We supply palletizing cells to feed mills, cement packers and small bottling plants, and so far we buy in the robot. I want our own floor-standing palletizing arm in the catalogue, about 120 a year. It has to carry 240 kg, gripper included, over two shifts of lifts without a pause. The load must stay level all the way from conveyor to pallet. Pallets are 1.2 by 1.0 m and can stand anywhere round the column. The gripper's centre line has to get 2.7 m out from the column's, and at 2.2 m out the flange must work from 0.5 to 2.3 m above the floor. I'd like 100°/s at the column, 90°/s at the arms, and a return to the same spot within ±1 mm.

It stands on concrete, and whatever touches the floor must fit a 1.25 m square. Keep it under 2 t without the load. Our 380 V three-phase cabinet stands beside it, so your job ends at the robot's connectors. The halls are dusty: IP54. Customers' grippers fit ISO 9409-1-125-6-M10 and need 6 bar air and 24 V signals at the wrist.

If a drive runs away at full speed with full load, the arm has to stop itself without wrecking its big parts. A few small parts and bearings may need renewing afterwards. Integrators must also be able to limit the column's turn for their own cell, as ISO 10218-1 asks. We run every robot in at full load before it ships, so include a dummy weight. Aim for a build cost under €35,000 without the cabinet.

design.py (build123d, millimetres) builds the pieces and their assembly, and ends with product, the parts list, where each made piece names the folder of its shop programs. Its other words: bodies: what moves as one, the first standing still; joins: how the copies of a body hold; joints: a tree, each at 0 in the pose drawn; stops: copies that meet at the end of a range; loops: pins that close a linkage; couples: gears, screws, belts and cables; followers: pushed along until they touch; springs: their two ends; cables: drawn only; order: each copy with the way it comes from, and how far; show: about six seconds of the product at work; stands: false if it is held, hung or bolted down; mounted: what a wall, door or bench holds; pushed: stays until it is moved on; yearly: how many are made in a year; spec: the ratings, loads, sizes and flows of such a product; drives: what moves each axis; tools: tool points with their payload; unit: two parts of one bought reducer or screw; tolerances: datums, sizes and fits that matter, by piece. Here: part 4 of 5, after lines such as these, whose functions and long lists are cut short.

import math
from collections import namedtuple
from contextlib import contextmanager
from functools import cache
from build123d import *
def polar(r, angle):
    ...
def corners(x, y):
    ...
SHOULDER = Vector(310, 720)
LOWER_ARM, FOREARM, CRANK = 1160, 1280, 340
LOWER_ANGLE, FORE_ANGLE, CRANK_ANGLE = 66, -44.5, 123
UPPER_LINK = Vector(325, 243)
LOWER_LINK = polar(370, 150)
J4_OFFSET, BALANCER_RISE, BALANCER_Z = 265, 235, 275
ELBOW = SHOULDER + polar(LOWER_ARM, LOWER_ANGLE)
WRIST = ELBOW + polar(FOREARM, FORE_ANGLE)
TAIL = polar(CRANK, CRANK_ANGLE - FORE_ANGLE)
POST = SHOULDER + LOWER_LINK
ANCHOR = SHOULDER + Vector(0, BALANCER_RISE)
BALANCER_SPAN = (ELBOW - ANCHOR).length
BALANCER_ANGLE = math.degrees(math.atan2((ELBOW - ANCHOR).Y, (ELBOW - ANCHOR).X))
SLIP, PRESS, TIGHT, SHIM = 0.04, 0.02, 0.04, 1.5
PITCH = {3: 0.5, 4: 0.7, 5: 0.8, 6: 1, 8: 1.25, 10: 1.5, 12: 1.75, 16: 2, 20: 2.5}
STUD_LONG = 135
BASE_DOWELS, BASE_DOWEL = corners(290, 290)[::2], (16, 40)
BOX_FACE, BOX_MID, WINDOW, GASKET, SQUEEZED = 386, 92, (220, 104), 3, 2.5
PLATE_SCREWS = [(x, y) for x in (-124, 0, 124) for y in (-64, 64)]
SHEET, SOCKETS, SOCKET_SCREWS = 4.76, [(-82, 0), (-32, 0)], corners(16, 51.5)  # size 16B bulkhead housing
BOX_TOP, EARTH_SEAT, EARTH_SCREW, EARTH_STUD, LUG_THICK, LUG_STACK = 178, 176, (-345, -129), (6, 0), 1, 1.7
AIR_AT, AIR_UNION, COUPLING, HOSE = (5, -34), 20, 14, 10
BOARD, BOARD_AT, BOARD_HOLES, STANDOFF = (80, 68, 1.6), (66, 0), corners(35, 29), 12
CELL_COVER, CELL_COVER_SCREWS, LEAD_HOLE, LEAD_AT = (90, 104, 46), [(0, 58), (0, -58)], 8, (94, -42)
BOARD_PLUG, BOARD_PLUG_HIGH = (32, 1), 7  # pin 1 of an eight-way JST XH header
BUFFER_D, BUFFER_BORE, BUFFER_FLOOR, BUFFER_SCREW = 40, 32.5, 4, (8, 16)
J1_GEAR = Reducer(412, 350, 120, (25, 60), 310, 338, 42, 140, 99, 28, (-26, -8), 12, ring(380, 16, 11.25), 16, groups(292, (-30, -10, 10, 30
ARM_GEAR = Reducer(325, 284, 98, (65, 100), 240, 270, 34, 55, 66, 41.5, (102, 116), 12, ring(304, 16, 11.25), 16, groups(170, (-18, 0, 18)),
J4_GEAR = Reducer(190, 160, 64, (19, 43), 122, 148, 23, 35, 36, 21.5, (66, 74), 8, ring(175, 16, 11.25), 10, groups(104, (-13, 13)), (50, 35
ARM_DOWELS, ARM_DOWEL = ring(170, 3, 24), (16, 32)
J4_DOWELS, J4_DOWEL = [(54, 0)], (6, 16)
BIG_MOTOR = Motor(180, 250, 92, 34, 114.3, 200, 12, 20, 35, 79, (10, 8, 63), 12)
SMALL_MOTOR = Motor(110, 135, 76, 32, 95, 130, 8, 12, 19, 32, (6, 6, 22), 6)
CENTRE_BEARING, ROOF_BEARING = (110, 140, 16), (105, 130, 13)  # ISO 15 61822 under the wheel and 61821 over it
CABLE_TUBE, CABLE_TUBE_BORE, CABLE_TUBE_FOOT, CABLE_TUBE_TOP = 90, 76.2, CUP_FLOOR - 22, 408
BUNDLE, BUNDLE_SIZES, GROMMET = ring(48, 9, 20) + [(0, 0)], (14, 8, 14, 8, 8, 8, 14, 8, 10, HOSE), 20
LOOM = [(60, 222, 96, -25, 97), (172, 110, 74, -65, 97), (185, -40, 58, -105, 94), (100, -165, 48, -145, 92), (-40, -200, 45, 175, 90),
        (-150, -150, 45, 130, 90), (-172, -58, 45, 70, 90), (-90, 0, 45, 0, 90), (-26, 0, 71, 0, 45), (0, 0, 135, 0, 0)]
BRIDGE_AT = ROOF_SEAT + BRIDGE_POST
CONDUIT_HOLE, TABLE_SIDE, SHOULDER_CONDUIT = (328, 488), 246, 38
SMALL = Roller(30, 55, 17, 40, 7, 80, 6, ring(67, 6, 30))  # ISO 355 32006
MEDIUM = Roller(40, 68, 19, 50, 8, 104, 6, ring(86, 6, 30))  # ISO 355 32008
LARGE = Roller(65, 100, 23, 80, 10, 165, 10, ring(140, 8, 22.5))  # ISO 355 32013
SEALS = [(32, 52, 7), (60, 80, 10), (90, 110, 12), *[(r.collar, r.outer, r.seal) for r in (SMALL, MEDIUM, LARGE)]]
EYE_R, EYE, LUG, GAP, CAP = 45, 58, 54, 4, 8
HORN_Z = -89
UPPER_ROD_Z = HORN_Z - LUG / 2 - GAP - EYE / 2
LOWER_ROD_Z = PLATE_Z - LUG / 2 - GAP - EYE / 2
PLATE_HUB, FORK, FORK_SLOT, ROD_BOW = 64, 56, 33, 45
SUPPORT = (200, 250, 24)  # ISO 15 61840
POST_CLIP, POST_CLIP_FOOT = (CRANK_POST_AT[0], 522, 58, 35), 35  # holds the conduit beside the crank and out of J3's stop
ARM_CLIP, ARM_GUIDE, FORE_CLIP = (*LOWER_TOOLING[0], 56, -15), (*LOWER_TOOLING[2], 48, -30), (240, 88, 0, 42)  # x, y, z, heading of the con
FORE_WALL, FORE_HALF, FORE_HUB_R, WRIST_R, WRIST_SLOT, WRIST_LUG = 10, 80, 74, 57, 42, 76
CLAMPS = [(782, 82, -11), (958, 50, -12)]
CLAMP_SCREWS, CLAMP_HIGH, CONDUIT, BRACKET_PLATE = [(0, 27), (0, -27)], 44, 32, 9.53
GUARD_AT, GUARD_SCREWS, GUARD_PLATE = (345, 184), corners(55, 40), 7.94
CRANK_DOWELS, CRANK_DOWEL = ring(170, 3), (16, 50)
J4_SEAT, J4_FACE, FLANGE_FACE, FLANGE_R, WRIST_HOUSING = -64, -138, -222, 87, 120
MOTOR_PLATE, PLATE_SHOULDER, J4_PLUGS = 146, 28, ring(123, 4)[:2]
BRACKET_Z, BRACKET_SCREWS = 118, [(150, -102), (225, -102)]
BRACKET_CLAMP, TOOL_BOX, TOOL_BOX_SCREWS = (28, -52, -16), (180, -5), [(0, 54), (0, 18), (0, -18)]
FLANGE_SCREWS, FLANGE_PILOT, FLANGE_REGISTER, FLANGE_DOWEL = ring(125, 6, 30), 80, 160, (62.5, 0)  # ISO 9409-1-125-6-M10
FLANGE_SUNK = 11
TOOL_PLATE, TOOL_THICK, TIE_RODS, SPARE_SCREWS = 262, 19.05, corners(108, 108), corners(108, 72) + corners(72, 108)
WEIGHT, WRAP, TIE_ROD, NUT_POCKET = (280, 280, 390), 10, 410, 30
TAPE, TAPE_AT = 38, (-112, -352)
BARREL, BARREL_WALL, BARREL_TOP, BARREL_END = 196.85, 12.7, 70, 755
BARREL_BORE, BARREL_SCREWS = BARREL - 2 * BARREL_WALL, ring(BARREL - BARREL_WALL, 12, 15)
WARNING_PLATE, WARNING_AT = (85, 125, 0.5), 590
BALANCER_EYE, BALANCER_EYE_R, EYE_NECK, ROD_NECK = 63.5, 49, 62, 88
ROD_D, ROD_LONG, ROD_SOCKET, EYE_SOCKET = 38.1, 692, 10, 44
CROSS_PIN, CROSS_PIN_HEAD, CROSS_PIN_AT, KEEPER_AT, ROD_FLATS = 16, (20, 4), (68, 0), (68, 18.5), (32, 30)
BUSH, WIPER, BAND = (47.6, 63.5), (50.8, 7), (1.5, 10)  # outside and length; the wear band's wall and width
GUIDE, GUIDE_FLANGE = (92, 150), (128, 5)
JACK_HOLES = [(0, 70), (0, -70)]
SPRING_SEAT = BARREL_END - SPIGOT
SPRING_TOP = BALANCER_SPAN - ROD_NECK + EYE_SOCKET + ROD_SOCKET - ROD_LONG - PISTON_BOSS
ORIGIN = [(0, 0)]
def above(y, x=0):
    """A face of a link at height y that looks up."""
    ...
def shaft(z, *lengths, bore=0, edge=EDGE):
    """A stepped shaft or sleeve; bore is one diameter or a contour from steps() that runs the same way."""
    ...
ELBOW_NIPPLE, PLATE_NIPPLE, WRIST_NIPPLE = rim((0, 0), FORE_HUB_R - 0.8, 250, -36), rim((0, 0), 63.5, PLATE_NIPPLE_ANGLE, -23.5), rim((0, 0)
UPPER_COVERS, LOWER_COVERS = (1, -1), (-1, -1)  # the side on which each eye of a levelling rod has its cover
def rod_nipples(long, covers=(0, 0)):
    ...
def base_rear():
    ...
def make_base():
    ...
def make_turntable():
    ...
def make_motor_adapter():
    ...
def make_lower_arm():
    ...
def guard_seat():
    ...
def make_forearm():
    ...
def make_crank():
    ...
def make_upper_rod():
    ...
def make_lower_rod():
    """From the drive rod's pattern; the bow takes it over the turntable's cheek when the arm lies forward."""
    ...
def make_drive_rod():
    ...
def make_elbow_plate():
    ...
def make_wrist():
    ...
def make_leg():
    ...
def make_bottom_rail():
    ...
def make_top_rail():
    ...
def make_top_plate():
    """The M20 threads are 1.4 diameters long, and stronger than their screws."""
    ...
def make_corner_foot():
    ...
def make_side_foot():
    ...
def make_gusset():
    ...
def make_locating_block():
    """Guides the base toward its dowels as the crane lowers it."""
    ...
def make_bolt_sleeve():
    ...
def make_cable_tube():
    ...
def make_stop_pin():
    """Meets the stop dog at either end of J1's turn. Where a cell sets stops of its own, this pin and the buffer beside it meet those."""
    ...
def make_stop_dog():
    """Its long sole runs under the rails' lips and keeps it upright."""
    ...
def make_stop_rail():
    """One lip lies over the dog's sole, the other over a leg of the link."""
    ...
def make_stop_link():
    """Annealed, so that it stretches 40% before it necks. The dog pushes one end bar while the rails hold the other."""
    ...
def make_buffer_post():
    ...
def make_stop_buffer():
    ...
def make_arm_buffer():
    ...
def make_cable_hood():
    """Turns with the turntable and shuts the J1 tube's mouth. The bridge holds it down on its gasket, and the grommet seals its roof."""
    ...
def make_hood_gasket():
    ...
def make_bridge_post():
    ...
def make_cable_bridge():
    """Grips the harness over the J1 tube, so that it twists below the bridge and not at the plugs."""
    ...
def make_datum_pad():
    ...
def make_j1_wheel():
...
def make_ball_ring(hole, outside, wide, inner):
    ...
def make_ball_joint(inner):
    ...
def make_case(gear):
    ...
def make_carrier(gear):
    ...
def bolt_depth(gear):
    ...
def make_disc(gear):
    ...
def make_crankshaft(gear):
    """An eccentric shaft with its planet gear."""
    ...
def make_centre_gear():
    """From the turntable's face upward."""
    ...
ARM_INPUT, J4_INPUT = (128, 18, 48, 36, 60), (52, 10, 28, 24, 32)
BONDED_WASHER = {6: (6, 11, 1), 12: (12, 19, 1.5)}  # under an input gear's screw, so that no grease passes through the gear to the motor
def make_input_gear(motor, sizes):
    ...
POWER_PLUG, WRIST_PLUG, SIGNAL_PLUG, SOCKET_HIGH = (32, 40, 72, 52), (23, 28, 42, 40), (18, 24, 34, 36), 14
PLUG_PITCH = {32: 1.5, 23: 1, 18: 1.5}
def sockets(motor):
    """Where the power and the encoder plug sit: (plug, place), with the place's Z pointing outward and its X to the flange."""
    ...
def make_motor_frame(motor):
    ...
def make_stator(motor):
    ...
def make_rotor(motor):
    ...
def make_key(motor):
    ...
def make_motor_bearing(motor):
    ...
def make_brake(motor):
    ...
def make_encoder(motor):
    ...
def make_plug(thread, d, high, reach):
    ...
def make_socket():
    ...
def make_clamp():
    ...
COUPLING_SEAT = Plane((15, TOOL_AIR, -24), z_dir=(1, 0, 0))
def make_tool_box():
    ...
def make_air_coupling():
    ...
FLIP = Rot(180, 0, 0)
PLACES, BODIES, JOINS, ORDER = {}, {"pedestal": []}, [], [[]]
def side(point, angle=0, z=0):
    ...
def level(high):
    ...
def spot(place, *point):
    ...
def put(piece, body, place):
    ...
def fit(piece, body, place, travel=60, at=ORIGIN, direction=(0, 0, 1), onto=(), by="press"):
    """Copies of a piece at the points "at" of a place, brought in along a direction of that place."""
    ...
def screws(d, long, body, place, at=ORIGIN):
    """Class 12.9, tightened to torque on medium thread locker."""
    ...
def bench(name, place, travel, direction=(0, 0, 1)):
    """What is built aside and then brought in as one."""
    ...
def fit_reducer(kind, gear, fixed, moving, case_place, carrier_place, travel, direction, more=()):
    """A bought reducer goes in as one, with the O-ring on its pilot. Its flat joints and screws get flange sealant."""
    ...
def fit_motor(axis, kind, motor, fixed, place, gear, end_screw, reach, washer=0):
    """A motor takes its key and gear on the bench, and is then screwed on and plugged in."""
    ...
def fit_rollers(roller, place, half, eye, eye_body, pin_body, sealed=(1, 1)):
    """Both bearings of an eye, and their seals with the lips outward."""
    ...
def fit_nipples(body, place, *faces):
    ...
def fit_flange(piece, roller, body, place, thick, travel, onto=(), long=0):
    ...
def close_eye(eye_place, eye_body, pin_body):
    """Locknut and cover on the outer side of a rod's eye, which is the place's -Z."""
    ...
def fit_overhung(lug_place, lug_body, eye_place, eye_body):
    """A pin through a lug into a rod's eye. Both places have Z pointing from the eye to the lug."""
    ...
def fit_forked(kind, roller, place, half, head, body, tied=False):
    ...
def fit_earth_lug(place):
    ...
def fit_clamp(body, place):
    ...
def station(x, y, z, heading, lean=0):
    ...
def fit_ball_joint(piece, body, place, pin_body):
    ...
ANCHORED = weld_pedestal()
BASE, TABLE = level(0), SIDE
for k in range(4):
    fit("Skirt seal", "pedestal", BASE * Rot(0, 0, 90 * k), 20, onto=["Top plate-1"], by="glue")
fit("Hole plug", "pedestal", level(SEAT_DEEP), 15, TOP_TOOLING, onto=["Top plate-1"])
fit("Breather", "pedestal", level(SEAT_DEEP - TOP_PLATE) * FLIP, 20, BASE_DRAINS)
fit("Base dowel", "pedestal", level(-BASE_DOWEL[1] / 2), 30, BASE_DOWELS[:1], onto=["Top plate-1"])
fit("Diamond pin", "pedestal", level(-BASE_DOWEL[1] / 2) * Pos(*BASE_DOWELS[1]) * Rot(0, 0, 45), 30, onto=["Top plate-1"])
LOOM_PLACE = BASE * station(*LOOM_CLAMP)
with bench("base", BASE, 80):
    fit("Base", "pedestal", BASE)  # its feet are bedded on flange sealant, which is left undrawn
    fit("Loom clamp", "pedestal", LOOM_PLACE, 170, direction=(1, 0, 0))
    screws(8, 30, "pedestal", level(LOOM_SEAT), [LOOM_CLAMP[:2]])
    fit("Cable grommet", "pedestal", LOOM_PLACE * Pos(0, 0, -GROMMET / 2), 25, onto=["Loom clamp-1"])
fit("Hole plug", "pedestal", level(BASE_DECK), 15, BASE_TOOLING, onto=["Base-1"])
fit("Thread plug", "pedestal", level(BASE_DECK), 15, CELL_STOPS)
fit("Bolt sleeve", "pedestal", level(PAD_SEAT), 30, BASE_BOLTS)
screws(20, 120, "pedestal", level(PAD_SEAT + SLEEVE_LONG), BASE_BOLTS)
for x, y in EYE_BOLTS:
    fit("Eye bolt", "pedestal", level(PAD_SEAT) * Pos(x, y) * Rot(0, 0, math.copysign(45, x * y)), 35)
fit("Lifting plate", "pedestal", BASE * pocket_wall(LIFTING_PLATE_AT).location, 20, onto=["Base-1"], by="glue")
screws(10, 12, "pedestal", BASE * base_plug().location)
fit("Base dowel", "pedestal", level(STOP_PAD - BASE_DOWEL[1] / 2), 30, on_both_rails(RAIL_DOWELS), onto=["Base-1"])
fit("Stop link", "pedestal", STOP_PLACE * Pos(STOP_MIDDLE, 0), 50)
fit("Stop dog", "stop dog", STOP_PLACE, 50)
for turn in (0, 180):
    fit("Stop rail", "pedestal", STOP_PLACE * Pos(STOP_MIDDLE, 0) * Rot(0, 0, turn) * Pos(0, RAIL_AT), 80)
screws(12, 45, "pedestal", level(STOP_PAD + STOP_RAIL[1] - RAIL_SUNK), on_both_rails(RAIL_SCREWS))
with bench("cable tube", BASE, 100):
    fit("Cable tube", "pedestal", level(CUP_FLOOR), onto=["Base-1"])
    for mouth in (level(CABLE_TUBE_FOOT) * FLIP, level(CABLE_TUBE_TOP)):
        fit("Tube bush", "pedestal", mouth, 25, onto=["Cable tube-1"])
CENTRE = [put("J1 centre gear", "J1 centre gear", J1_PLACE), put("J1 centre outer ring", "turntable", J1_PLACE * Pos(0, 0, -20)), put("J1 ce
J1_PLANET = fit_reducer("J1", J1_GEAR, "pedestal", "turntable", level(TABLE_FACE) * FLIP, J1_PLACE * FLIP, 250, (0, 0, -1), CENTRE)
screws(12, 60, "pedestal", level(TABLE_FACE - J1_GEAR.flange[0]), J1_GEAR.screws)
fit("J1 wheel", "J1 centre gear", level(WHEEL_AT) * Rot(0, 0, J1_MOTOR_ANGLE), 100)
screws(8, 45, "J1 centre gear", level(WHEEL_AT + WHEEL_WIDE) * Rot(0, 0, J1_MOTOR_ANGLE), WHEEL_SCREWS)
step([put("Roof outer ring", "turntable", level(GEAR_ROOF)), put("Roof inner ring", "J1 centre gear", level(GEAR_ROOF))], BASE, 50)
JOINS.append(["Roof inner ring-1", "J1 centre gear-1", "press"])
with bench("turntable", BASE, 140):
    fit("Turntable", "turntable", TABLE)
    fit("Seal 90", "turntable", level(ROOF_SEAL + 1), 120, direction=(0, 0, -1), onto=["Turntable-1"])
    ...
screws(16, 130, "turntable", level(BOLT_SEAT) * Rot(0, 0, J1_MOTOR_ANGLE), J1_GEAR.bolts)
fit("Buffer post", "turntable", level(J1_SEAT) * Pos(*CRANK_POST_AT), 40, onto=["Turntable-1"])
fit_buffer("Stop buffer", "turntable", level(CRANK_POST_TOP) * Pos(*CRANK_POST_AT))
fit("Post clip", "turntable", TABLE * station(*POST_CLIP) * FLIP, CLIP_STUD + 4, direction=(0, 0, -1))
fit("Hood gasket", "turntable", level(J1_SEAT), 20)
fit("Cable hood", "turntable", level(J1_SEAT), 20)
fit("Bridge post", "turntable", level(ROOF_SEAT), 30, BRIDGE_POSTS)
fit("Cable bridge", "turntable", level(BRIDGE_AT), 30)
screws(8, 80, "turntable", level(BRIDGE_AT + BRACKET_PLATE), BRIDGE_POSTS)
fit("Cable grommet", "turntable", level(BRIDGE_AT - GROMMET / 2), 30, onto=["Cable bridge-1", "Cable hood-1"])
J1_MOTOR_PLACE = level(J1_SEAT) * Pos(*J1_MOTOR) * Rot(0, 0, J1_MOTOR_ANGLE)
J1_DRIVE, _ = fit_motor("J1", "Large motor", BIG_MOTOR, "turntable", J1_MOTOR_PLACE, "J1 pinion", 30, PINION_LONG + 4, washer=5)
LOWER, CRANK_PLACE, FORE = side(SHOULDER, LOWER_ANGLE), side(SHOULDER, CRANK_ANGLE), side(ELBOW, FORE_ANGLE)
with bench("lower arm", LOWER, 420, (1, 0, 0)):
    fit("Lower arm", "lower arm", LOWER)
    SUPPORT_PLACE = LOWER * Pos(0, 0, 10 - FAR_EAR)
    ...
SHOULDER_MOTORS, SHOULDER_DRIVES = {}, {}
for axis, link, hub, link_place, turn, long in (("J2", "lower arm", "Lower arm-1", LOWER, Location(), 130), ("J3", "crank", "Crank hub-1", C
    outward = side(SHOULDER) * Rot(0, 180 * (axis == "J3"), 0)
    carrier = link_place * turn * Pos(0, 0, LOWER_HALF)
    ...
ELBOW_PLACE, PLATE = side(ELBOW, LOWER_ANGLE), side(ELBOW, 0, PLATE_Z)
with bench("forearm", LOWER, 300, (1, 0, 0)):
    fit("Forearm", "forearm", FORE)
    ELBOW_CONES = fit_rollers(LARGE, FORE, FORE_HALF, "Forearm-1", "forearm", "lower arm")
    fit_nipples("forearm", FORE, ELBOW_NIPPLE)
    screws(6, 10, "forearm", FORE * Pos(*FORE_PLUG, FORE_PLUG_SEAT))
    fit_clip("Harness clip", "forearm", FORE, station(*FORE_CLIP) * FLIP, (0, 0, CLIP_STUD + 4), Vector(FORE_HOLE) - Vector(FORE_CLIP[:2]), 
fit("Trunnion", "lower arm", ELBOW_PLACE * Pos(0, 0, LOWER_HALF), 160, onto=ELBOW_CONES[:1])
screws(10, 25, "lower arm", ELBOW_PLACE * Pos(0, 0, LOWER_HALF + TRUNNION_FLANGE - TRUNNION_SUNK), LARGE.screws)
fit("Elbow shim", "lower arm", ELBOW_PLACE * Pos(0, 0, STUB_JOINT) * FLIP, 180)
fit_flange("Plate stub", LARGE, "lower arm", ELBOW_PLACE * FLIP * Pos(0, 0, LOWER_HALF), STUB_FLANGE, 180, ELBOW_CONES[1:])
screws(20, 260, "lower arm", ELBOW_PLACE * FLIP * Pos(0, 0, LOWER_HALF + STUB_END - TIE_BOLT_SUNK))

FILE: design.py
with bench("elbow plate", PLATE, 90, (0, 0, -1)):
    fit("Elbow plate", "elbow plate", PLATE)
    fit_nipples("elbow plate", PLATE, PLATE_NIPPLE)
    JOINS += [[cone, "Plate stub-1", "press"] for cone in fit_rollers(MEDIUM, PLATE, PLATE_HUB / 2, "Elbow plate-1", "elbow plate", "lower arm", (1, 0))]
fit("Locknut 40", "lower arm", PLATE * FLIP * Pos(0, 0, PLATE_HUB / 2 - inset(MEDIUM)), 20)
fit_flange("Plate cover", MEDIUM, "elbow plate", PLATE * FLIP * Pos(0, 0, PLATE_HUB / 2), CAP, 20)
DRIVE_ROD = side(SHOULDER + polar(CRANK, CRANK_ANGLE), LOWER_ANGLE)
with bench("drive rod", DRIVE_ROD, 200, (0, 1, 0)):
    fit("Drive rod", "drive rod", DRIVE_ROD)
    fit_nipples("drive rod", DRIVE_ROD, *rod_nipples(LOWER_ARM))
    for x, body in ((0, "crank"), (LOWER_ARM, "forearm")):
        fit_rollers(SMALL, DRIVE_ROD * Pos(x, 0), EYE / 2, "Drive rod-1", "drive rod", body)
fit_forked("Fork", SMALL, CRANK_PLACE * Pos(CRANK, 0), FORK, CAP, "crank", tied=True)
fit_forked("Fork", SMALL, FORE * Pos(TAIL), FORK, CAP, "forearm", tied=True)

# Wrist and J4
HAND = side(WRIST)
J4_MOTOR_PLACE = HAND * above(J4_SEAT, J4_OFFSET).location * Rot(0, 0, -90)
J4_PLACE, FLANGE = (HAND * above(y, J4_OFFSET).location for y in (J4_OUTPUT, FLANGE_FACE))
with bench("wrist", FORE, 160, (1, 0, 0)):
    fit("Wrist", "wrist", HAND)
    fit_nipples("wrist", HAND, WRIST_NIPPLE)
    fit_rollers(MEDIUM, HAND, WRIST_LUG / 2, "Wrist-1", "wrist", "forearm")
    fit("Motor plate", "wrist", J4_MOTOR_PLACE, 80, direction=(0, 0, -1), onto=["Wrist-1"])
    J4_PLANET = fit_reducer("J4", J4_GEAR, "wrist", "flange", J4_PLACE, J4_PLACE, 60, (0, 0, -1))
    screws(8, 40, "wrist", J4_PLACE * Pos(0, 0, J4_GEAR.flange[0]) * FLIP, J4_GEAR.screws)
    fit("Flange dowel", "flange", J4_PLACE * Pos(0, 0, -J4_DOWEL[1] / 2), 20, J4_DOWELS, (0, 0, -1), ["J4 carrier-1"])
    fit("Flange", "flange", FLANGE, 20, direction=(0, 0, -1))
    screws(10, 50, "flange", FLANGE * Pos(0, 0, FLANGE_SUNK) * FLIP, J4_GEAR.bolts)
    screws(6, 10, "wrist", J4_MOTOR_PLACE, J4_PLUGS)
    fit("Seal 32", "wrist", J4_MOTOR_PLACE * Pos(0, 0, -20), 30, onto=["Motor plate-1"])
    J4_DRIVE, J4_PINION = fit_motor("J4", "Small motor", SMALL_MOTOR, "wrist", J4_MOTOR_PLACE, "J4 input gear", 30, J4_INPUT[0])
fit_forked("Wrist", MEDIUM, FORE * Pos(FOREARM, 0), FORE_HALF, WRIST_HEAD, "forearm")

# Levelling rods
LOWER_ROD, UPPER_ROD = side(POST, LOWER_ANGLE, LOWER_ROD_Z), side(ELBOW + UPPER_LINK, FORE_ANGLE, UPPER_ROD_Z)
with bench("lower rod", LOWER_ROD, 80, (0, 0, -1)):
    fit("Lower rod", "lower rod", LOWER_ROD)
    fit_nipples("lower rod", LOWER_ROD, *rod_nipples(LOWER_ARM, LOWER_COVERS))
    JOINS += [[cone, "Post pin-1", "press"] for cone in fit_rollers(SMALL, LOWER_ROD, EYE / 2, "Lower rod-1", "lower rod", "turntable", (1, 0))]
    fit_rollers(SMALL, LOWER_ROD * Pos(LOWER_ARM, 0), EYE / 2, "Lower rod-1", "lower rod", "elbow plate", (1, 0))
close_eye(LOWER_ROD, "lower rod", "turntable")
fit_overhung(PLATE * Pos(LOWER_LINK), "elbow plate", LOWER_ROD * Pos(LOWER_ARM, 0), "lower rod")
with bench("upper rod", UPPER_ROD, 150, (0, 1, 0)):
    fit("Upper rod", "upper rod", UPPER_ROD)
    fit_nipples("upper rod", UPPER_ROD, *rod_nipples(FOREARM, UPPER_COVERS))
    fit_rollers(SMALL, UPPER_ROD * FLIP, EYE / 2, "Upper rod-1", "upper rod", "elbow plate", (1, 0))
    fit_rollers(SMALL, UPPER_ROD * Pos(FOREARM, 0), EYE / 2, "Upper rod-1", "upper rod", "wrist", (1, 0))
fit_overhung(PLATE * Pos(UPPER_LINK) * FLIP, "elbow plate", UPPER_ROD * FLIP, "upper rod")
fit_overhung(side(WRIST + UPPER_LINK, 0, HORN_Z), "wrist", UPPER_ROD * Pos(FOREARM, 0), "upper rod")

# Balancer
TOP_EYE, LOW_EYE = side(ELBOW, BALANCER_ANGLE + 180, BALANCER_Z), side(ANCHOR, BALANCER_ANGLE, BALANCER_Z)
CYLINDER = side(ELBOW, BALANCER_ANGLE, BALANCER_Z) * Rot(0, 90, 0)
ROD_FOOT = CYLINDER * Pos(0, 0, ROD_NECK - EYE_SOCKET - BALANCER_SPAN)
COVER_FACE = CYLINDER * Pos(0, 0, -BARREL_END - COVER_THICK)
PISTON_PLACE, SEAT_PLACE = CYLINDER * Pos(0, 0, -SPRING_TOP), CYLINDER * Pos(0, 0, -SPRING_SEAT)

with bench("balancer", TOP_EYE, 80):  # stretched to its pins by two jack screws, which then give way to the breathers
    fit("Barrel", "barrel", CYLINDER)
    fit("Barrel head", "barrel", CYLINDER, 30, onto=["Barrel-1"], by="weld")
    JOINS.append([fit_ball_joint("Barrel eye", "barrel", TOP_EYE, "lower arm"), "Barrel head-1", "weld"])
    with bench("spring pack", CYLINDER, 700, (0, 0, -1)):  # squeezed in a guarded press until the rod's eye is pinned on, and greased for life
        fit("Balancer rod", "balancer rod", ROD_FOOT)
        fit("Spring plate", "balancer rod", PISTON_PLACE, 40)
        screws(20, 45, "balancer rod", PISTON_PLACE * Pos(0, 0, -1))
        ORDER[-1].append({"put": [put("Wear band", "balancer rod", PISTON_PLACE * Pos(0, 0, BAND_AT))], "in_place": "wound"})
        fit("Spring guide", "balancer rod", PISTON_PLACE * FLIP, ROD_LONG + 30, onto=["Spring plate-1"])
        fit("Inner spring", "barrel", SEAT_PLACE * Pos(0, 0, GUIDE_FLANGE[1]), ROD_LONG + 30, direction=(0, 0, -1))
        fit("Outer spring", "barrel", SEAT_PLACE, ROD_LONG + 30, direction=(0, 0, -1))
        with bench("barrel cover", CYLINDER, 300, (0, 0, -1)):
            fit("Barrel cover", "barrel", CYLINDER)
            fit("Guide bush", "barrel", COVER_FACE * Pos(0, 0, BUSH_AT), 70, onto=["Barrel cover-1"])
            fit("Rod wiper", "barrel", COVER_FACE * Pos(0, 0, BUSH_AT) * FLIP, 20, onto=["Barrel cover-1"])
            fit("Spring guide", "barrel", SEAT_PLACE, 70, onto=["Barrel cover-1"])
        fit_ball_joint("Rod eye", "balancer rod", LOW_EYE, "turntable")
        EYE_BACK = LOW_EYE * Pos(0, 0, -BALANCER_EYE / 2)
        fit("Cross pin", "balancer rod", EYE_BACK * Pos(*CROSS_PIN_AT), 70, direction=(0, 0, -1), onto=["Rod eye-1", "Balancer rod-1"])
        fit("Clamp washer", "balancer rod", EYE_BACK * Pos(*KEEPER_AT) * FLIP, 10)
        screws(8, 10, "balancer rod", EYE_BACK * Pos(*KEEPER_AT, -2) * FLIP)
    screws(6, 30, "barrel", COVER_FACE * FLIP, BARREL_SCREWS)
for body, place in (("lower arm", TOP_EYE), ("turntable", LOW_EYE)):
    fit("Eye cap", body, place, 40)
    screws(16, 50, body, place * Pos(0, 0, EYE_CAP[2]))
fit("Breather", "barrel", CYLINDER * Pos(0, 0, -EYE_NECK), 20, JACK_HOLES)
fit("Warning plate", "barrel", CYLINDER * Pos(0, 0, -WARNING_AT), 20, direction=(0, -1, 0), onto=["Barrel-1"], by="glue")

# Guard, clamps, bracket and connector plate
fit("Elbow guard", "forearm", FORE * guard_seat().location, 30)
screws(6, 16, "forearm", FORE * guard_seat().offset(GUARD_PLATE).location, GUARD_SCREWS)
CLAMP_PLACES = [FORE * Pos(x, y, FORE_HALF) * Rot(0, 0, angle) for x, y, angle in CLAMPS]
for place in CLAMP_PLACES:
    fit_clamp("forearm", place)
BRACKET = HAND * Pos(0, 0, BRACKET_Z + BRACKET_PLATE)
WRIST_CLAMP = BRACKET * Pos(*BRACKET_CLAMP[:2]) * Rot(0, 0, BRACKET_CLAMP[2])
with bench("bracket", HAND, 80):
    fit("Wrist bracket", "wrist", HAND * Pos(0, 0, BRACKET_Z))
    fit("Tool socket box", "wrist", HAND * Pos(*TOOL_BOX, BRACKET_Z), 20, direction=(0, 0, -1))
    screws(8, 20, "wrist", BRACKET * Pos(*TOOL_BOX), TOOL_BOX_SCREWS)
    fit("Air coupling", "wrist", HAND * Pos(*TOOL_BOX, BRACKET_Z) * COUPLING_SEAT.location, 40)
screws(8, 20, "wrist", BRACKET, BRACKET_SCREWS)
fit_clamp("wrist", WRIST_CLAMP)
fit("Gasket", "pedestal", BASE * base_rear().location, 20)
REAR = BASE * base_rear().offset(SQUEEZED).location
BOARD_PLACE = REAR * Pos(*BOARD_AT, STANDOFF)  # outside the plate, so that the cell is changed without opening the 380 V room
STUD, NUT_M6 = REAR * Pos(*EARTH_STUD) * Rot(0, 0, 90), 5.2
LUGS = [STUD * FLIP, STUD * Pos(0, 0, SHEET + NUT_M6), level(EARTH_SEAT) * Pos(*EARTH_SCREW) * Rot(0, 0, 180)]
with bench("connector plate", REAR, 80):
    fit("Connector plate", "pedestal", REAR)
    screws(6, 20, "pedestal", fit_earth_lug(LUGS[0]))
    fit("Nut M6", "pedestal", STUD * Pos(0, 0, SHEET), 20)
    fit("Nut M6", "pedestal", fit_earth_lug(LUGS[1]), 20)
    fit("Air union", "pedestal", REAR * Pos(*AIR_AT, SHEET), 30)
    fit("Union nut", "pedestal", REAR * Pos(*AIR_AT) * FLIP, 30)
    fit("Lead grommet", "pedestal", REAR * Pos(*LEAD_AT, SHEET), 15, onto=["Connector plate-1"])
    fit("Standoff", "pedestal", REAR * Pos(*BOARD_AT), 20, BOARD_HOLES, (0, 0, -1), ["Connector plate-1"])
    fit("Battery board", "pedestal", BOARD_PLACE, 20)
    screws(3, 6, "pedestal", BOARD_PLACE * Pos(0, 0, BOARD[2]), BOARD_HOLES)
    for piece, at in zip(("Power socket", "Signal socket"), SOCKETS):
        fit(piece, "pedestal", REAR * Pos(*at, SHEET), 30)
        screws(4, 8, "pedestal", REAR * Pos(*at, SHEET + 4), SOCKET_SCREWS)
screws(6, 20, "pedestal", REAR * Pos(0, 0, SHEET), PLATE_SCREWS)
screws(6, 10, "pedestal", fit_earth_lug(LUGS[2]))
fit("Cell cover", "pedestal", REAR * Pos(*BOARD_AT, SHEET), 50)
screws(4, 8, "pedestal", REAR * Pos(*BOARD_AT, SHEET + 4), CELL_COVER_SCREWS)

# Tool plate and test weight
LOAD = FLANGE * Pos(0, 0, -TOOL_THICK)
fit("Centring ring", "flange", FLANGE, 20, direction=(0, 0, -1))
fit("Dowel", "flange", FLANGE * Pos(0, 0, -10), 20, [FLANGE_DOWEL], (0, 0, -1), ["Flange-1"])
with bench("tool plate", LOAD, 30, (0, 0, -1)):
    fit("Tool plate", "flange", LOAD)
    screws(8, 10, "flange", FLANGE, SPARE_SCREWS)
screws(10, 25, "flange", LOAD * Pos(0, 0, 10.5) * FLIP, FLANGE_SCREWS)
fit("Test weight", "flange", LOAD, 40, direction=(0, 0, -1))
fit("Tie rod", "flange", FLANGE * Pos(0, 0, 15), TIE_ROD, TIE_RODS, (0, 0, -1))
fit("Nut M12", "flange", FLANGE, 20, TIE_RODS)
fit("Nut M12", "flange", LOAD * Pos(0, 0, NUT_POCKET - WEIGHT[2]) * FLIP, NUT_POCKET + 10, TIE_RODS)
fit("Foam wrap", "flange", LOAD, 420, direction=(0, 0, -1), onto=["Test weight-1"], by="glue")
for z in TAPE_AT:
    fit("Tape", "flange", LOAD * Pos(0, 0, z), 340, direction=(0, 0, -1), onto=["Foam wrap-1"], by="glue")
for k in range(4):
    for z in (TAPE_AT[1] + TAPE, TAPE_AT[1] - TAPE):
        fit("Corner tape", "flange", LOAD * Pos(0, 0, z) * Rot(0, 0, 90 * k), 30, direction=tuple(polar(1, 45)), onto=["Foam wrap-1"], by="glue")


# Harness. Its cables are made for torsion, 180 degrees a metre, and its conduits and grommets are slit. It is drawn in from the base
# with the contacts crimped on, and the plugs' shells are fitted over them afterwards.


def run(body, place, *points):
    return [[body, spot(place, *p)] for p in points]


def plug_end(body, motor, place, which):
    plug, seat = sockets(motor)[which]
    return run(body, place * seat, (plug[3] + 10, 0, plug[2]), (plug[3], 0, plug[2]))


def up_the_tube(k, socket):
    """From the connector plate through the clamp, the slack spiral, the tube and the bridge; k is the cable's place in the bundle."""
    x, y = BUNDLE[k]
    start = (*AIR_AT, -24 + SHEET) if socket is None else (SOCKETS[socket][0], -x, -20)
    return (run("pedestal", REAR, start, (*start[:2], -62))
            + run("pedestal", BASE * station(-232, 140, 110, 58, 87), (x, y, 0))
            + run("pedestal", LOOM_PLACE, (x, y, -GROMMET), (x, y, GROMMET))
            + [p for at in LOOM for p in run("pedestal", BASE * station(*at), (x, y, 0))]
            + run("pedestal", BASE, (x, y, CABLE_TUBE_FOOT + 20), (x, y, 250))
            + run("turntable", BASE, (x, y, 390), (x, y, BRIDGE_AT - 13), (x, y, BRIDGE_AT + 18)))


def in_conduit(hand, shift):
    """Out through the turntable's side and up toward the motor; hand is 1 for J2 and -1 for J3."""
    u, h = CONDUIT_HOLE
    return run("turntable", TABLE, *[(x + shift, y, hand * z) for x, y, z in ((u, h, 222), (u, h + 1, 262), (u - 6, 514, 342), (u - 16, 572, 400))])


def to_shoulder(axis, k, which, shift, over, *beyond):
    """Over the bridge, across the turntable, through a conduit and to one of a shoulder motor's plugs."""
    hand, (u, h) = 1 if axis == "J2" else -1, CONDUIT_HOLE
    across = [(x, y, hand * z) for x, y, z in (over, (225, 468 + shift, 90), (u - 12 + shift, h - 6, 165))]
    return (up_the_tube(k, which) + run("turntable", TABLE, *across) + in_conduit(hand, shift)
            + run("turntable", TABLE, *[(x, y, hand * z) for x, y, z in beyond]) + plug_end("turntable", BIG_MOTOR, SHOULDER_MOTORS[axis], which))


def through_ring(body, place, dy, dz):
    return run(body, place, (-14, dy, dz), (14, dy, dz))


def through_the_arms(dy, dz):
    """In one conduit from the buffer post's clip across the shoulder axis, and up the lower arm in two turns between clip and guide.

    These hold 240 of slack."""
    coil = [(385 + 70 * k, -42 - 48 * math.sin(k * math.pi / 2) + dy, 50 * math.cos(k * math.pi / 2) + dz) for k in range(8)]
    return (through_ring("turntable", TABLE * station(*POST_CLIP), dy, dz) + run("turntable", TABLE, (230 - dy, 606 + dy, 58 + dz))
            + run("lower arm", LOWER, (0, dy, 58 + dz), (195, 22 + dy, 56 + dz)) + through_ring("lower arm", LOWER * station(*ARM_CLIP), dy, dz)
            + run("lower arm", LOWER, *coil) + through_ring("lower arm", LOWER * station(*ARM_GUIDE), dy, dz) + run("lower arm", LOWER, (1015 + dy, -78 + dy, 26 + dz))
            + run("forearm", FORE, (178 - dy, -25, dz), (196 - dy, 38, dz)) + through_ring("forearm", FORE * station(*FORE_CLIP), dy, dz) + run("forearm", FORE, (340, 118 + dy, dz)))


def along_the_forearm(dy, dz):
    """Out of the forearm's slot, through its clamps, and to the wrist's."""
    clamp = [(x, dy, CLAMP_HIGH / 2 + dz) for x in (-22, 22)]
    return (run("forearm", FORE, (500, 96 + dy, 10 + dz), (610, 90 + dy, 42 + dz), (690, 84 + dy, 92 + dz))
            + [p for place in CLAMP_PLACES for p in run("forearm", place, *clamp)]
            + run("forearm", FORE, (1030 + dy, -5 + dy, 114 + dz), (1050 + dy, -110, 128 + dz))
            + run("wrist", HAND, (-190, 5 + dy, 144 + dz), (-100, -20 + dy, 149 + dz)) + run("wrist", WRIST_CLAMP, *clamp))


def to_wrist(k, socket, place, over, *beyond):
    """Over the bridge and into the conduit; place is the line's own in it, one of four."""
    dy, dz = corners(5.5, 5.5)[place]
    return up_the_tube(k, socket) + run("turntable", TABLE, over) + through_the_arms(dy, dz) + along_the_forearm(dy, dz) + run("wrist", HAND, *beyond)


def cable(d, *runs, finish="black rubber"):
    return {"d": d, "finish": finish, "through": [p for r in runs for p in r]}


# Supply, from the cabinet, which holds the breakers, the drives, the brake outputs and the two-channel stop circuit that cuts them:
#   motor rail, 3 x 380 V from each axis's drive, through the power socket: J1, J2, J3 each 26 A rated and 60 A peak on 4 x 4 mm2; J4 6 A and 18 A on 4 x 1 mm2
#   brake rail, 24 V 4 A from the brake relays, through the power socket: a pair of 0.75 mm2 in each motor's power cable
#   encoder rail, 5 V 1 A from the drives, through the signal socket: one cable to each motor, with its data and thermistor pairs
#   backup rail, 3.6 V under 1 mA from the battery board, through a fuse and a diode to each encoder's pins on the signal socket
#   tool rail, 24 V 2 A with its inputs and outputs, through the signal socket to the box on the wrist
#   air, 6 bar from the union on the connector plate, in a 10 hose to the coupling on that box
#   earth, 6 mm2 from the power socket to the plate's stud and on to the base; the fourth core of each power cable earths its motor and that link
EARTH_WIRE = "#8fb81e plastic"
CABLES = [
    cable(14, up_the_tube(2, 0), run("turntable", BASE, (1, 57, 524), (-13, 134, 518), (-61, 188, 490), (-103, 221, 523)), plug_end("turntable", BIG_MOTOR, J1_MOTOR_PLACE, 0)),
    cable(8, up_the_tube(3, 1), run("turntable", BASE, (-15, 50, 520), (-35, 120, 530), (-60, 165, 560)), plug_end("turntable", BIG_MOTOR, J1_MOTOR_PLACE, 1)),
    cable(14, to_shoulder("J2", 6, 0, -6, (42, 541, 76), (316, 581, 442), (330, 566, 479), (335, 548, 508))),
    cable(8, to_shoulder("J2", 7, 1, 8, (64, 525, 93), (310, 605, 450), (285, 590, 510))),
    cable(14, to_shoulder("J3", 0, 0, 6, (58, 529, 28), (308, 585, 441), (292, 566, 478), (286, 548, 508))),
    cable(8, to_shoulder("J3", 1, 1, -8, (55, 544, 56), (310, 605, 450), (335, 590, 510))),
    cable(10, to_wrist(8, 0, 1, (37, 508, 35), (92, -60, 159), (132, -42, 130), (143, -46, 84), (152, -40, 34)), plug_end("wrist", SMALL_MOTOR, J4_MOTOR_PLACE, 0)),
    cable(8, to_wrist(4, 1, 3, (34, 527, 29), (90, -52, 145), (114, -12, 118), (104, -11, 73), (149, -29, -2)), plug_end("wrist", SMALL_MOTOR, J4_MOTOR_PLACE, 1)),
    cable(8, to_wrist(5, 1, 0, (19, 530, 42), (92, -52, 164), (128, -8, 166), (118, 58, 152), (70, 58, 126), (70, 16, 100), (108, 1, 94), (145, -2, 94), (165, -2, 94)), finish="grey rubber"),
    cable(HOSE, to_wrist(9, None, 2, (16, 506, 9), (100, -72, 148), (142, -28, 150), (135, 35, 140), (88, 38, 120), (82, -8, 102), (125, -27, 94), (160, -27, 94))),
    cable(5, run("pedestal", BOARD_PLACE * Pos(*BOARD_PLUG, BOARD[2]), (0, -9, BOARD_PLUG_HIGH), (0, -11, 18), (-2, -26, 27)),
          run("pedestal", REAR, (*LEAD_AT, 26), (*LEAD_AT, -8), (70, -20, -40), (10, 22, -52), (SOCKETS[1][0], 35, -36), (SOCKETS[1][0], 35, -20))),
    cable(4.5, run("pedestal", REAR, (SOCKETS[0][0], -36, -20), (SOCKETS[0][0] + 6, -36, -42), (-45, -30, -70), (-5, 0, -64), (6, 34, -44), (6, 46, -22)),
          run("pedestal", LUGS[0], (34, 0, 7), LUG_END), finish=EARTH_WIRE),
    cable(4.5, run("pedestal", LUGS[1], LUG_END, (60, 0, 7), (90, -22, 4)), run("pedestal", LUGS[2], (53, -44, 9), (45, -9, 7), (34, 0, 6), LUG_END), finish=EARTH_WIRE),
    *[cable(SHOULDER_CONDUIT, in_conduit(hand, 0)) for hand in (1, -1)],
    cable(CONDUIT, through_the_arms(0, 0), along_the_forearm(0, 0)),
]


def copies(piece, shape):
    return [place * shape for place in PLACES[piece]]


def gear_ring(gear):
    return gear.journal, gear.race, gear.cheek // 2


if __name__ == "__main__":
    assembly = Compound(children=[
        *copies("Corner foot", make_corner_foot()),  # Corner foot
        *copies("Side foot", make_side_foot()),  # Side foot
        *copies("Leg", make_leg()),  # Leg
        *copies("Bottom rail", make_bottom_rail()),  # Bottom rail
        *copies("Top rail", make_top_rail()),  # Top rail
        *copies("Gusset", make_gusset()),  # Gusset
        *copies("Top plate", make_top_plate()),  # Top plate
        *copies("Locating block", make_locating_block()),  # Locating block
        *copies("Anchor stud", make_stud(16, STUD_LONG)),  # Anchor stud
        *copies("Washer M16", make_washer(17, 30, 3)),  # Washer M16
        *copies("Nut M16", make_nut(16, 14.8)),  # Nut M16
        *copies("Skirt seal", make_skirt_seal()),  # Skirt seal
        *copies("Base dowel", shaft(0, BASE_DOWEL, edge=1)),  # Base dowel
        *copies("Diamond pin", make_diamond_pin()),  # Diamond pin
        *copies("Base", make_base()),  # Base
        *copies("Loom clamp", make_loom_clamp()),  # Loom clamp
        *copies("Hole plug", make_hole_plug()),  # Hole plug
        *copies("Thread plug", make_thread_plug()),  # Thread plug
        *copies("Stop dog", make_stop_dog()),  # Stop dog
        *copies("Stop rail", make_stop_rail()),  # Stop rail
        *copies("Stop link", make_stop_link()),  # Stop link
        *copies("Bolt sleeve", make_bolt_sleeve()),  # Bolt sleeve
        *copies("Eye bolt", make_eye_bolt()),  # Eye bolt
        *copies("Lifting plate", make_lifting_plate()),  # Lifting plate
        *copies("Cable tube", make_cable_tube()),  # Cable tube
        *copies("Tube bush", make_tube_bush()),  # Tube bush
        *copies("Cable grommet", make_grommet()),  # Cable grommet
        *copies("J1 centre gear", make_centre_gear()),  # J1 centre gear
        *copies("J1 centre outer ring", make_ball_ring(*CENTRE_BEARING, False)),  # J1 centre outer ring
        *copies("J1 centre inner ring", make_ball_ring(*CENTRE_BEARING, True)),  # J1 centre inner ring
        *copies("J1 case", make_case(J1_GEAR)),  # J1 case
        *copies("J1 carrier", make_carrier(J1_GEAR)),  # J1 carrier
        *copies("J1 crankshaft", make_crankshaft(J1_GEAR)),  # J1 crankshaft
        *copies("J1 disc", make_disc(J1_GEAR)),  # J1 disc
        *copies("J1 main cup", make_cup(*gear_ring(J1_GEAR))),  # J1 main cup
        *copies("J1 main cone", make_cone(*gear_ring(J1_GEAR))),  # J1 main cone
        *copies("J1 output seal", make_seal(J1_GEAR.journal + 14, J1_GEAR.race, 6)),  # J1 output seal
        *copies("J1 O-ring", make_o_ring(J1_GEAR)),  # J1 O-ring
        *copies("J1 wheel", make_j1_wheel()),  # J1 wheel
        *copies("Roof outer ring", make_ball_ring(*ROOF_BEARING, False)),  # Roof outer ring
        *copies("Roof inner ring", make_ball_ring(*ROOF_BEARING, True)),  # Roof inner ring
        *copies("Turntable", make_turntable()),  # Turntable
        *copies("Seal 90", make_seal(*SEALS[2])),  # Seal 90
        *copies("Stop pin", make_stop_pin()),  # Stop pin
        *copies("J1 buffer", make_buffer(50)),  # J1 buffer
        *copies("Anchor pin", make_anchor_pin()),  # Anchor pin
        *copies("End washer", make_washer(13, 55, 5)),  # End washer
        *copies("Post pin", make_post_pin()),  # Post pin
        *copies("Conduit grommet", make_conduit_grommet()),  # Conduit grommet
        *copies("Datum pad", make_datum_pad()),  # Datum pad
        *copies("Buffer post", make_buffer_post()),  # Buffer post
        *copies("Stop buffer", make_stop_buffer()),  # Stop buffer
        *copies("Post clip", make_harness_clip(CONDUIT, POST_CLIP_FOOT)),  # Post clip
        *copies("Hood gasket", make_hood_gasket()),  # Hood gasket
        *copies("Cable hood", make_cable_hood()),  # Cable hood

        *copies("Bridge post", make_bridge_post()),  # Bridge post
        *copies("Cable bridge", make_cable_bridge()),  # Cable bridge
        *copies("Large motor stator", make_stator(BIG_MOTOR)),  # Large motor stator
        *copies("Large motor rotor", make_rotor(BIG_MOTOR)),  # Large motor rotor
        *copies("Large motor frame", make_motor_frame(BIG_MOTOR)),  # Large motor frame
        *copies("Large motor brake", make_brake(BIG_MOTOR)),  # Large motor brake
        *copies("Large motor encoder", make_encoder(BIG_MOTOR)),  # Large motor encoder
        *copies("Large motor bearing", make_motor_bearing(BIG_MOTOR)),  # Large motor bearing
        *copies("Large motor key", make_key(BIG_MOTOR)),  # Large motor key
        *copies("J1 pinion", make_j1_pinion()),  # J1 pinion
        *copies("Power plug", make_plug(*POWER_PLUG)),  # Power plug
        *copies("J4 power plug", make_plug(*WRIST_PLUG)),  # J4 power plug
        *copies("Signal plug", make_plug(*SIGNAL_PLUG)),  # Signal plug
        *copies("Lower arm", make_lower_arm()),  # Lower arm
        *copies("Support outer ring", make_ball_ring(*SUPPORT, False)),  # Support outer ring
        *copies("Support inner ring", make_ball_ring(*SUPPORT, True)),  # Support inner ring
        *copies("Arm buffer", make_arm_buffer()),  # Arm buffer
        *copies("Harness clip", make_harness_clip(CONDUIT)),  # Harness clip
        *copies("Harness guide", make_harness_clip(CONDUIT + 8)),  # Harness guide
        *copies("Crank", make_crank()),  # Crank
        *copies("Crank hub", make_crank_hub()),  # Crank hub
        *copies("Crank dowel", shaft(0, CRANK_DOWEL, edge=1)),  # Crank dowel
        *copies("Carrier dowel", make_spring_pin(*ARM_DOWEL)),  # Carrier dowel
        *copies("Shoulder case", make_case(ARM_GEAR)),  # Shoulder case
        *copies("Shoulder carrier", make_carrier(ARM_GEAR)),  # Shoulder carrier
        *copies("Shoulder crankshaft", make_crankshaft(ARM_GEAR)),  # Shoulder crankshaft
        *copies("Shoulder disc", make_disc(ARM_GEAR)),  # Shoulder disc
        *copies("Shoulder main cup", make_cup(*gear_ring(ARM_GEAR))),  # Shoulder main cup
        *copies("Shoulder main cone", make_cone(*gear_ring(ARM_GEAR))),  # Shoulder main cone
        *copies("Shoulder output seal", make_seal(ARM_GEAR.journal + 14, ARM_GEAR.race, 6)),  # Shoulder output seal
        *copies("Shoulder O-ring", make_o_ring(ARM_GEAR)),  # Shoulder O-ring
        *copies("Shoulder end cap", make_shoulder_end_cap()),  # Shoulder end cap
        *copies("Motor adapter", make_motor_adapter()),  # Motor adapter
        *copies("Seal 60", make_seal(*SEALS[1])),  # Seal 60
        *copies("Shoulder input gear", make_input_gear(BIG_MOTOR, ARM_INPUT)),  # Shoulder input gear
        *copies("Bonded washer M12", make_washer(*BONDED_WASHER[12])),  # Bonded washer M12
        *copies("Forearm", make_forearm()),  # Forearm
        *copies("Bearing 65 cup", make_cup(*LARGE[:3])),  # Bearing 65 cup
        *copies("Bearing 65 cone", make_cone(*LARGE[:3])),  # Bearing 65 cone
        *copies("Seal 80", make_seal(*SEALS[5])),  # Seal 80
        *copies("Grease nipple", make_nipple()),  # Grease nipple
        *copies("Elbow shim", make_elbow_shim()),  # Elbow shim
        *copies("Trunnion", make_trunnion()),  # Trunnion
        *copies("Plate stub", make_plate_stub()),  # Plate stub
        *copies("Elbow plate", make_elbow_plate()),  # Elbow plate
        *copies("Bearing 40 cup", make_cup(*MEDIUM[:3])),  # Bearing 40 cup
        *copies("Bearing 40 cone", make_cone(*MEDIUM[:3])),  # Bearing 40 cone
        *copies("Seal 50", make_seal(*SEALS[4])),  # Seal 50
        *copies("Locknut 40", make_locknut(MEDIUM)),  # Locknut 40
        *copies("Plate cover", make_plate_cover()),  # Plate cover
        *copies("Drive rod", make_drive_rod()),  # Drive rod
        *copies("Bearing 30 cup", make_cup(*SMALL[:3])),  # Bearing 30 cup
        *copies("Bearing 30 cone", make_cone(*SMALL[:3])),  # Bearing 30 cone
        *copies("Seal 40", make_seal(*SEALS[3])),  # Seal 40
        *copies("Fork pin", make_fork_pin()),  # Fork pin
        *copies("Fork shim", make_fork_shim()),  # Fork shim
        *copies("Fork cap", make_fork_cap()),  # Fork cap
        *copies("Tip shim", make_tip_shim()),  # Tip shim
        *copies("Wrist", make_wrist()),  # Wrist
        *copies("Motor plate", make_motor_plate()),  # Motor plate
        *copies("J4 case", make_case(J4_GEAR)),  # J4 case
        *copies("J4 carrier", make_carrier(J4_GEAR)),  # J4 carrier
        *copies("J4 crankshaft", make_crankshaft(J4_GEAR)),  # J4 crankshaft
        *copies("J4 disc", make_disc(J4_GEAR)),  # J4 disc
        *copies("J4 main cup", make_cup(*gear_ring(J4_GEAR))),  # J4 main cup
        *copies("J4 main cone", make_cone(*gear_ring(J4_GEAR))),  # J4 main cone
        *copies("J4 output seal", make_seal(J4_GEAR.journal + 14, J4_GEAR.race, 6)),  # J4 output seal
        *copies("J4 O-ring", make_o_ring(J4_GEAR)),  # J4 O-ring
        *copies("J4 end cap", make_j4_end_cap()),  # J4 end cap
        *copies("Flange dowel", make_spring_pin(*J4_DOWEL)),  # Flange dowel
        *copies("Flange", make_flange()),  # Flange
        *copies("Seal 32", make_seal(*SEALS[0])),  # Seal 32
        *copies("Small motor stator", make_stator(SMALL_MOTOR)),  # Small motor stator
        *copies("Small motor rotor", make_rotor(SMALL_MOTOR)),  # Small motor rotor
        *copies("Small motor frame", make_motor_frame(SMALL_MOTOR)),  # Small motor frame
        *copies("Small motor brake", make_brake(SMALL_MOTOR)),  # Small motor brake
        *copies("Small motor encoder", make_encoder(SMALL_MOTOR)),  # Small motor encoder
        *copies("Small motor bearing", make_motor_bearing(SMALL_MOTOR)),  # Small motor bearing
        *copies("Small motor key", make_key(SMALL_MOTOR)),  # Small motor key
        *copies("J4 input gear", make_input_gear(SMALL_MOTOR, J4_INPUT)),  # J4 input gear
        *copies("Bonded washer M6", make_washer(*BONDED_WASHER[6])),  # Bonded washer M6
        *copies("Wrist pin", make_wrist_pin()),  # Wrist pin
        *copies("Wrist shim", make_wrist_shim()),  # Wrist shim
        *copies("Wrist cap", make_wrist_cap()),  # Wrist cap
        *copies("Lower rod", make_lower_rod()),  # Lower rod
        *copies("Locknut 30", make_locknut(SMALL)),  # Locknut 30
        *copies("Rod cover", make_rod_cover()),  # Rod cover
        *copies("Rod pin", make_rod_pin()),  # Rod pin
        *copies("Upper rod", make_upper_rod()),  # Upper rod
        *copies("Barrel", make_barrel()),  # Barrel
        *copies("Barrel head", make_barrel_head()),  # Barrel head
        *copies("Barrel eye", make_barrel_eye()),  # Barrel eye
        *copies("Ball joint ring", make_ball_joint(False)),  # Ball joint ring
        *copies("Ball joint ball", make_ball_joint(True)),  # Ball joint ball
        *copies("Balancer rod", make_balancer_rod()),  # Balancer rod
        *copies("Spring plate", make_spring_plate()),  # Spring plate
        *copies("Wear band", shaft(0, (BAND_SEAT + 2 * BAND[0], BAND[1]), bore=BAND_SEAT, edge=0)),  # Wear band
        *copies("Spring guide", make_spring_guide()),  # Spring guide
        *copies("Inner spring", make_inner_spring()),  # Inner spring
        *copies("Outer spring", make_outer_spring()),  # Outer spring
        *copies("Barrel cover", make_barrel_cover()),  # Barrel cover
        *copies("Guide bush", shaft(0, BUSH, bore=ROD_D + 2 * SLIP)),  # Guide bush
        *copies("Rod wiper", make_seal(ROD_D, *WIPER)),  # Rod wiper
        *copies("Cross pin", make_cross_pin()),  # Cross pin
        *copies("Rod eye", make_rod_eye()),  # Rod eye
        *copies("Eye cap", make_eye_cap()),  # Eye cap
        *copies("Breather", make_breather()),  # Breather
        *copies("Warning plate", make_warning_plate()),  # Warning plate
        *copies("Elbow guard", make_elbow_guard()),  # Elbow guard
        *copies("Conduit clamp", make_clamp()),  # Conduit clamp
        *copies("Clamp washer", make_washer(8.4, 24, 2)),  # Clamp washer
        *copies("Wrist bracket", make_wrist_bracket()),  # Wrist bracket
        *copies("Tool socket box", make_tool_box()),  # Tool socket box
        *copies("Air coupling", make_air_coupling()),  # Air coupling
        *copies("Gasket", make_gasket()),  # Gasket
        *copies("Connector plate", make_connector_plate()),  # Connector plate
        *copies("Earth lug", make_earth_lug()),  # Earth lug
        *copies("Toothed washer", make_washer(6.4, 11, LUG_STACK - LUG_THICK)),  # Toothed washer
        *copies("Nut M6", make_nut(6, NUT_M6)),  # Nut M6
        *copies("Air union", make_air_union()),  # Air union
        *copies("Union nut", make_union_nut()),  # Union nut
        *copies("Lead grommet", make_lead_grommet()),  # Lead grommet
        *copies("Standoff", shaft(0, (4.2, STANDOFF), bore=3, edge=0)),  # Standoff
        *copies("Battery board", make_battery_board()),  # Battery board
        *copies("Cell cover", make_cell_cover()),  # Cell cover
        *copies("Power socket", make_socket()),  # Power socket
        *copies("Signal socket", make_socket()),  # Signal socket
        *copies("Centring ring", make_centring_ring()),  # Centring ring
        *copies("Dowel", shaft(0, (10, 20), edge=1)),  # Dowel
        *copies("Tool plate", make_tool_plate()),  # Tool plate
        *copies("Test weight", make_test_weight()),  # Test weight
        *copies("Tie rod", make_stud(12, TIE_ROD)),  # Tie rod
        *copies("Nut M12", make_nut(12, 10.8)),  # Nut M12
        *copies("Foam wrap", make_foam_wrap()),  # Foam wrap
        *copies("Tape", make_tape()),  # Tape
        *copies("Corner tape", make_corner_tape()),  # Corner tape
        *copies("Screw M3x6", make_screw(3, 6)),  # Screw M3x6
        *copies("Screw M4x8", make_screw(4, 8)),  # Screw M4x8
        *copies("Screw M6x10", make_screw(6, 10)),  # Screw M6x10
        *copies("Screw M6x16", make_screw(6, 16)),  # Screw M6x16
        *copies("Screw M6x20", make_screw(6, 20)),  # Screw M6x20
        *copies("Screw M6x30", make_screw(6, 30)),  # Screw M6x30
        *copies("Screw M6x40", make_screw(6, 40)),  # Screw M6x40
        *copies("Screw M8x10", make_screw(8, 10)),  # Screw M8x10
        *copies("Screw M8x16 with thread lock", make_screw(*BUFFER_SCREW)),  # Screw M8x16 with thread lock
        *copies("Screw M8x20", make_screw(8, 20)),  # Screw M8x20
        *copies("Screw M8x25", make_screw(8, 25)),  # Screw M8x25
        *copies("Screw M8x30", make_screw(8, 30)),  # Screw M8x30
        *copies("Screw M8x40", make_screw(8, 40)),  # Screw M8x40
        *copies("Screw M8x45", make_screw(8, 45)),  # Screw M8x45
        *copies("Screw M8x55", make_screw(8, 55)),  # Screw M8x55
        *copies("Screw M8x80", make_screw(8, 80)),  # Screw M8x80
        *copies("Screw M10x12", make_screw(10, 12)),  # Screw M10x12
        *copies("Screw M10x25", make_screw(10, 25)),  # Screw M10x25
        *copies("Screw M10x30", make_screw(10, 30)),  # Screw M10x30
        *copies("Screw M10x50", make_screw(10, 50)),  # Screw M10x50
        *copies("Screw M12x25", make_screw(12, 25)),  # Screw M12x25
        *copies("Screw M12x30", make_screw(12, 30)),  # Screw M12x30
        *copies("Screw M12x40", make_screw(12, 40)),  # Screw M12x40
        *copies("Screw M12x45", make_screw(12, 45)),  # Screw M12x45
        *copies("Screw M12x60", make_screw(12, 60)),  # Screw M12x60
        *copies("Screw M12x70", make_screw(12, 70)),  # Screw M12x70
        *copies("Screw M12x80", make_screw(12, 80)),  # Screw M12x80
        *copies("Screw M16x45", make_screw(16, 45)),  # Screw M16x45
        *copies("Screw M16x50", make_screw(16, 50)),  # Screw M16x50
        *copies("Screw M16x130", make_screw(16, 130)),  # Screw M16x130
        *copies("Screw M16x180", make_screw(16, 180)),  # Screw M16x180
        *copies("Screw M20x45", make_screw(20, 45)),  # Screw M20x45
        *copies("Screw M20x120", make_screw(20, 120)),  # Screw M20x120
        *copies("Screw M20x260", make_screw(20, 260)),  # Screw M20x260
    ])


def made(finish, material, *names):
    return {name: {"folder": name.lower().replace(" ", "_"), "material": material, "finish": finish} for name in names}


def bought(name, grams, finish="steel", material="steel", **more):
    return {"bought": name, "grams": grams, "finish": finish, "material": material, **more}


def lip_seal(d, outside, wide, rubber):
    return bought(f"lip seal {d}x{outside}x{wide} {rubber}", d // 2, "black rubber", f"rubber {rubber}")


def thread(d, start, end, male=False, pitch=0):
    return {"male": male, "d": d, "pitch": pitch or PITCH[d], "from": list(start), "to": list(end)}


def tapped(d, points, z0, z1):
    return [thread(d, (*p, z0), (*p, z1)) for p in points]


def reducer_parts(kind, gear, name, kg):
    shares = {"case": 0.22, "carrier": 0.47, "crankshaft": 0.022, "disc": 0.08, "main cup": 0.008, "main cone": 0.02}
    parts = {f"{kind} {part}": bought(name, round(1000 * kg * share), "blackened steel" if part in ("case", "carrier") else "steel") for part, share in shares.items()}
    if gear is not ARM_GEAR:
        parts[f"{kind} carrier"]["threads"] = tapped(gear.bolt, gear.bolts, 0, bolt_depth(gear))
    return {**parts, f"{kind} output seal": bought(f"lip seal {gear.journal + 14}x{gear.race}x6 NBR", kg // 2, "black rubber", "rubber NBR"), f"{kind} O-ring": {"bought": f"ORING {gear.pilot - 5}x3"}}


def motor_parts(kind, motor, name, kg):
    shares = {"frame": (0.36, "black paint", "aluminium"), "stator": (0.31, "copper", "steel"), "rotor": (0.19, "steel", "steel"), "bearing": (0.012, "steel", "steel"),
              "brake": (0.1, "blackened steel", "steel"), "encoder": (0.011, "grey plastic", "aluminium")}
    parts = {f"{kind} {part}": bought(name, round(1000 * kg * share), finish, material) for part, (share, finish, material) in shares.items()}
    parts[f"{kind} frame"]["threads"] = [thread(plug[0], spot(seat, 0, 0, 0), spot(seat, 0, 0, -12), True, PLUG_PITCH[plug[0]]) for plug, seat in sockets(motor)]
    parts[f"{kind} rotor"]["threads"] = tapped(motor.end_screw, ORIGIN, -motor.shaft_long, 2.3 * motor.end_screw - motor.shaft_long)
    return {**parts, f"{kind} key": bought("parallel key DIN 6885 A {}x{}x{}".format(*motor.key), round(math.prod(motor.key) * 0.0073))}


def pair(first, second, name, grams):
    return {first: bought(name, round(0.45 * grams)), second: bought(name, round(0.55 * grams))}


def hinge(name, on, moves, place, axis=(1, 0, 0), **more):
    return {"name": name, "type": "hinge", "on": on, "moves": moves, "at": spot(place, 0, 0, 0), "axis": list(axis), **more}


def pinned(first, second, place):
    return {"between": [first, second], "at": spot(place, 0, 0, 0), "axis": [1, 0, 0]}


def move(seconds, j1, j2, j3, j4):
    return {"move": {"J1": j1, "J2": j2, "J3": j3, "J4": j4}, "seconds": seconds}


YELLOW, BLACK, GREY, PLUMB = "#e6cf0c paint", "black paint", "#33353d paint", (0, 0, 1)
J1_REDUCER = "hollow cycloidal reducer, 4300 N m, tilting moment 20 kN m and 40 for moments, ratio 35.5"  # 14.8 kN m stand on it at full reach
ARM_REDUCER = "cycloidal reducer of the RV-500N class, 4900 N m, ratio 159"
J4_REDUCER = "cycloidal reducer of the RV-40E class, 412 N m, ratio 81"

product = {
    "name": "Four-axis palletizing robot, 240 kg",
    "yearly": 120,
    "pieces": {
        **made(GREY, "mild steel S235", "Leg", "Bottom rail", "Top rail", "Corner foot", "Side foot", "Gusset", "Locating block"),
        **made(GREY, "structural steel S355", "Top plate"),
        **made(YELLOW, "ductile iron", "Base", "Turntable", "Motor adapter", "Lower arm", "Crank", "Forearm", "Drive rod", "Upper rod", "Lower rod", "Elbow plate", "Wrist"),
        **made("blackened steel", "alloy steel 42CrMo4", "Trunnion", "Plate stub", "Rod pin", "Fork pin", "Wrist pin", "Anchor pin", "Post pin", "Stop dog", "Cross pin"),
        **made("blackened steel", "steel C45", "Bolt sleeve", "Bridge post", "Rod cover", "Plate cover", "Fork cap", "Wrist cap", "Eye cap", "Crank hub", "Motor plate", "Flange", "Centring ring", "Spring plate"),
        **made("blackened steel", "steel C45", "Shoulder end cap", "J4 end cap", "Stop rail", "Buffer post"),
        **made("steel", "stainless steel 304", "Stop link"),
        **made("zinc steel", "alloy steel 42CrMo4", "Stop pin"),
        **made("zinc steel", "steel C45", "Datum pad"),
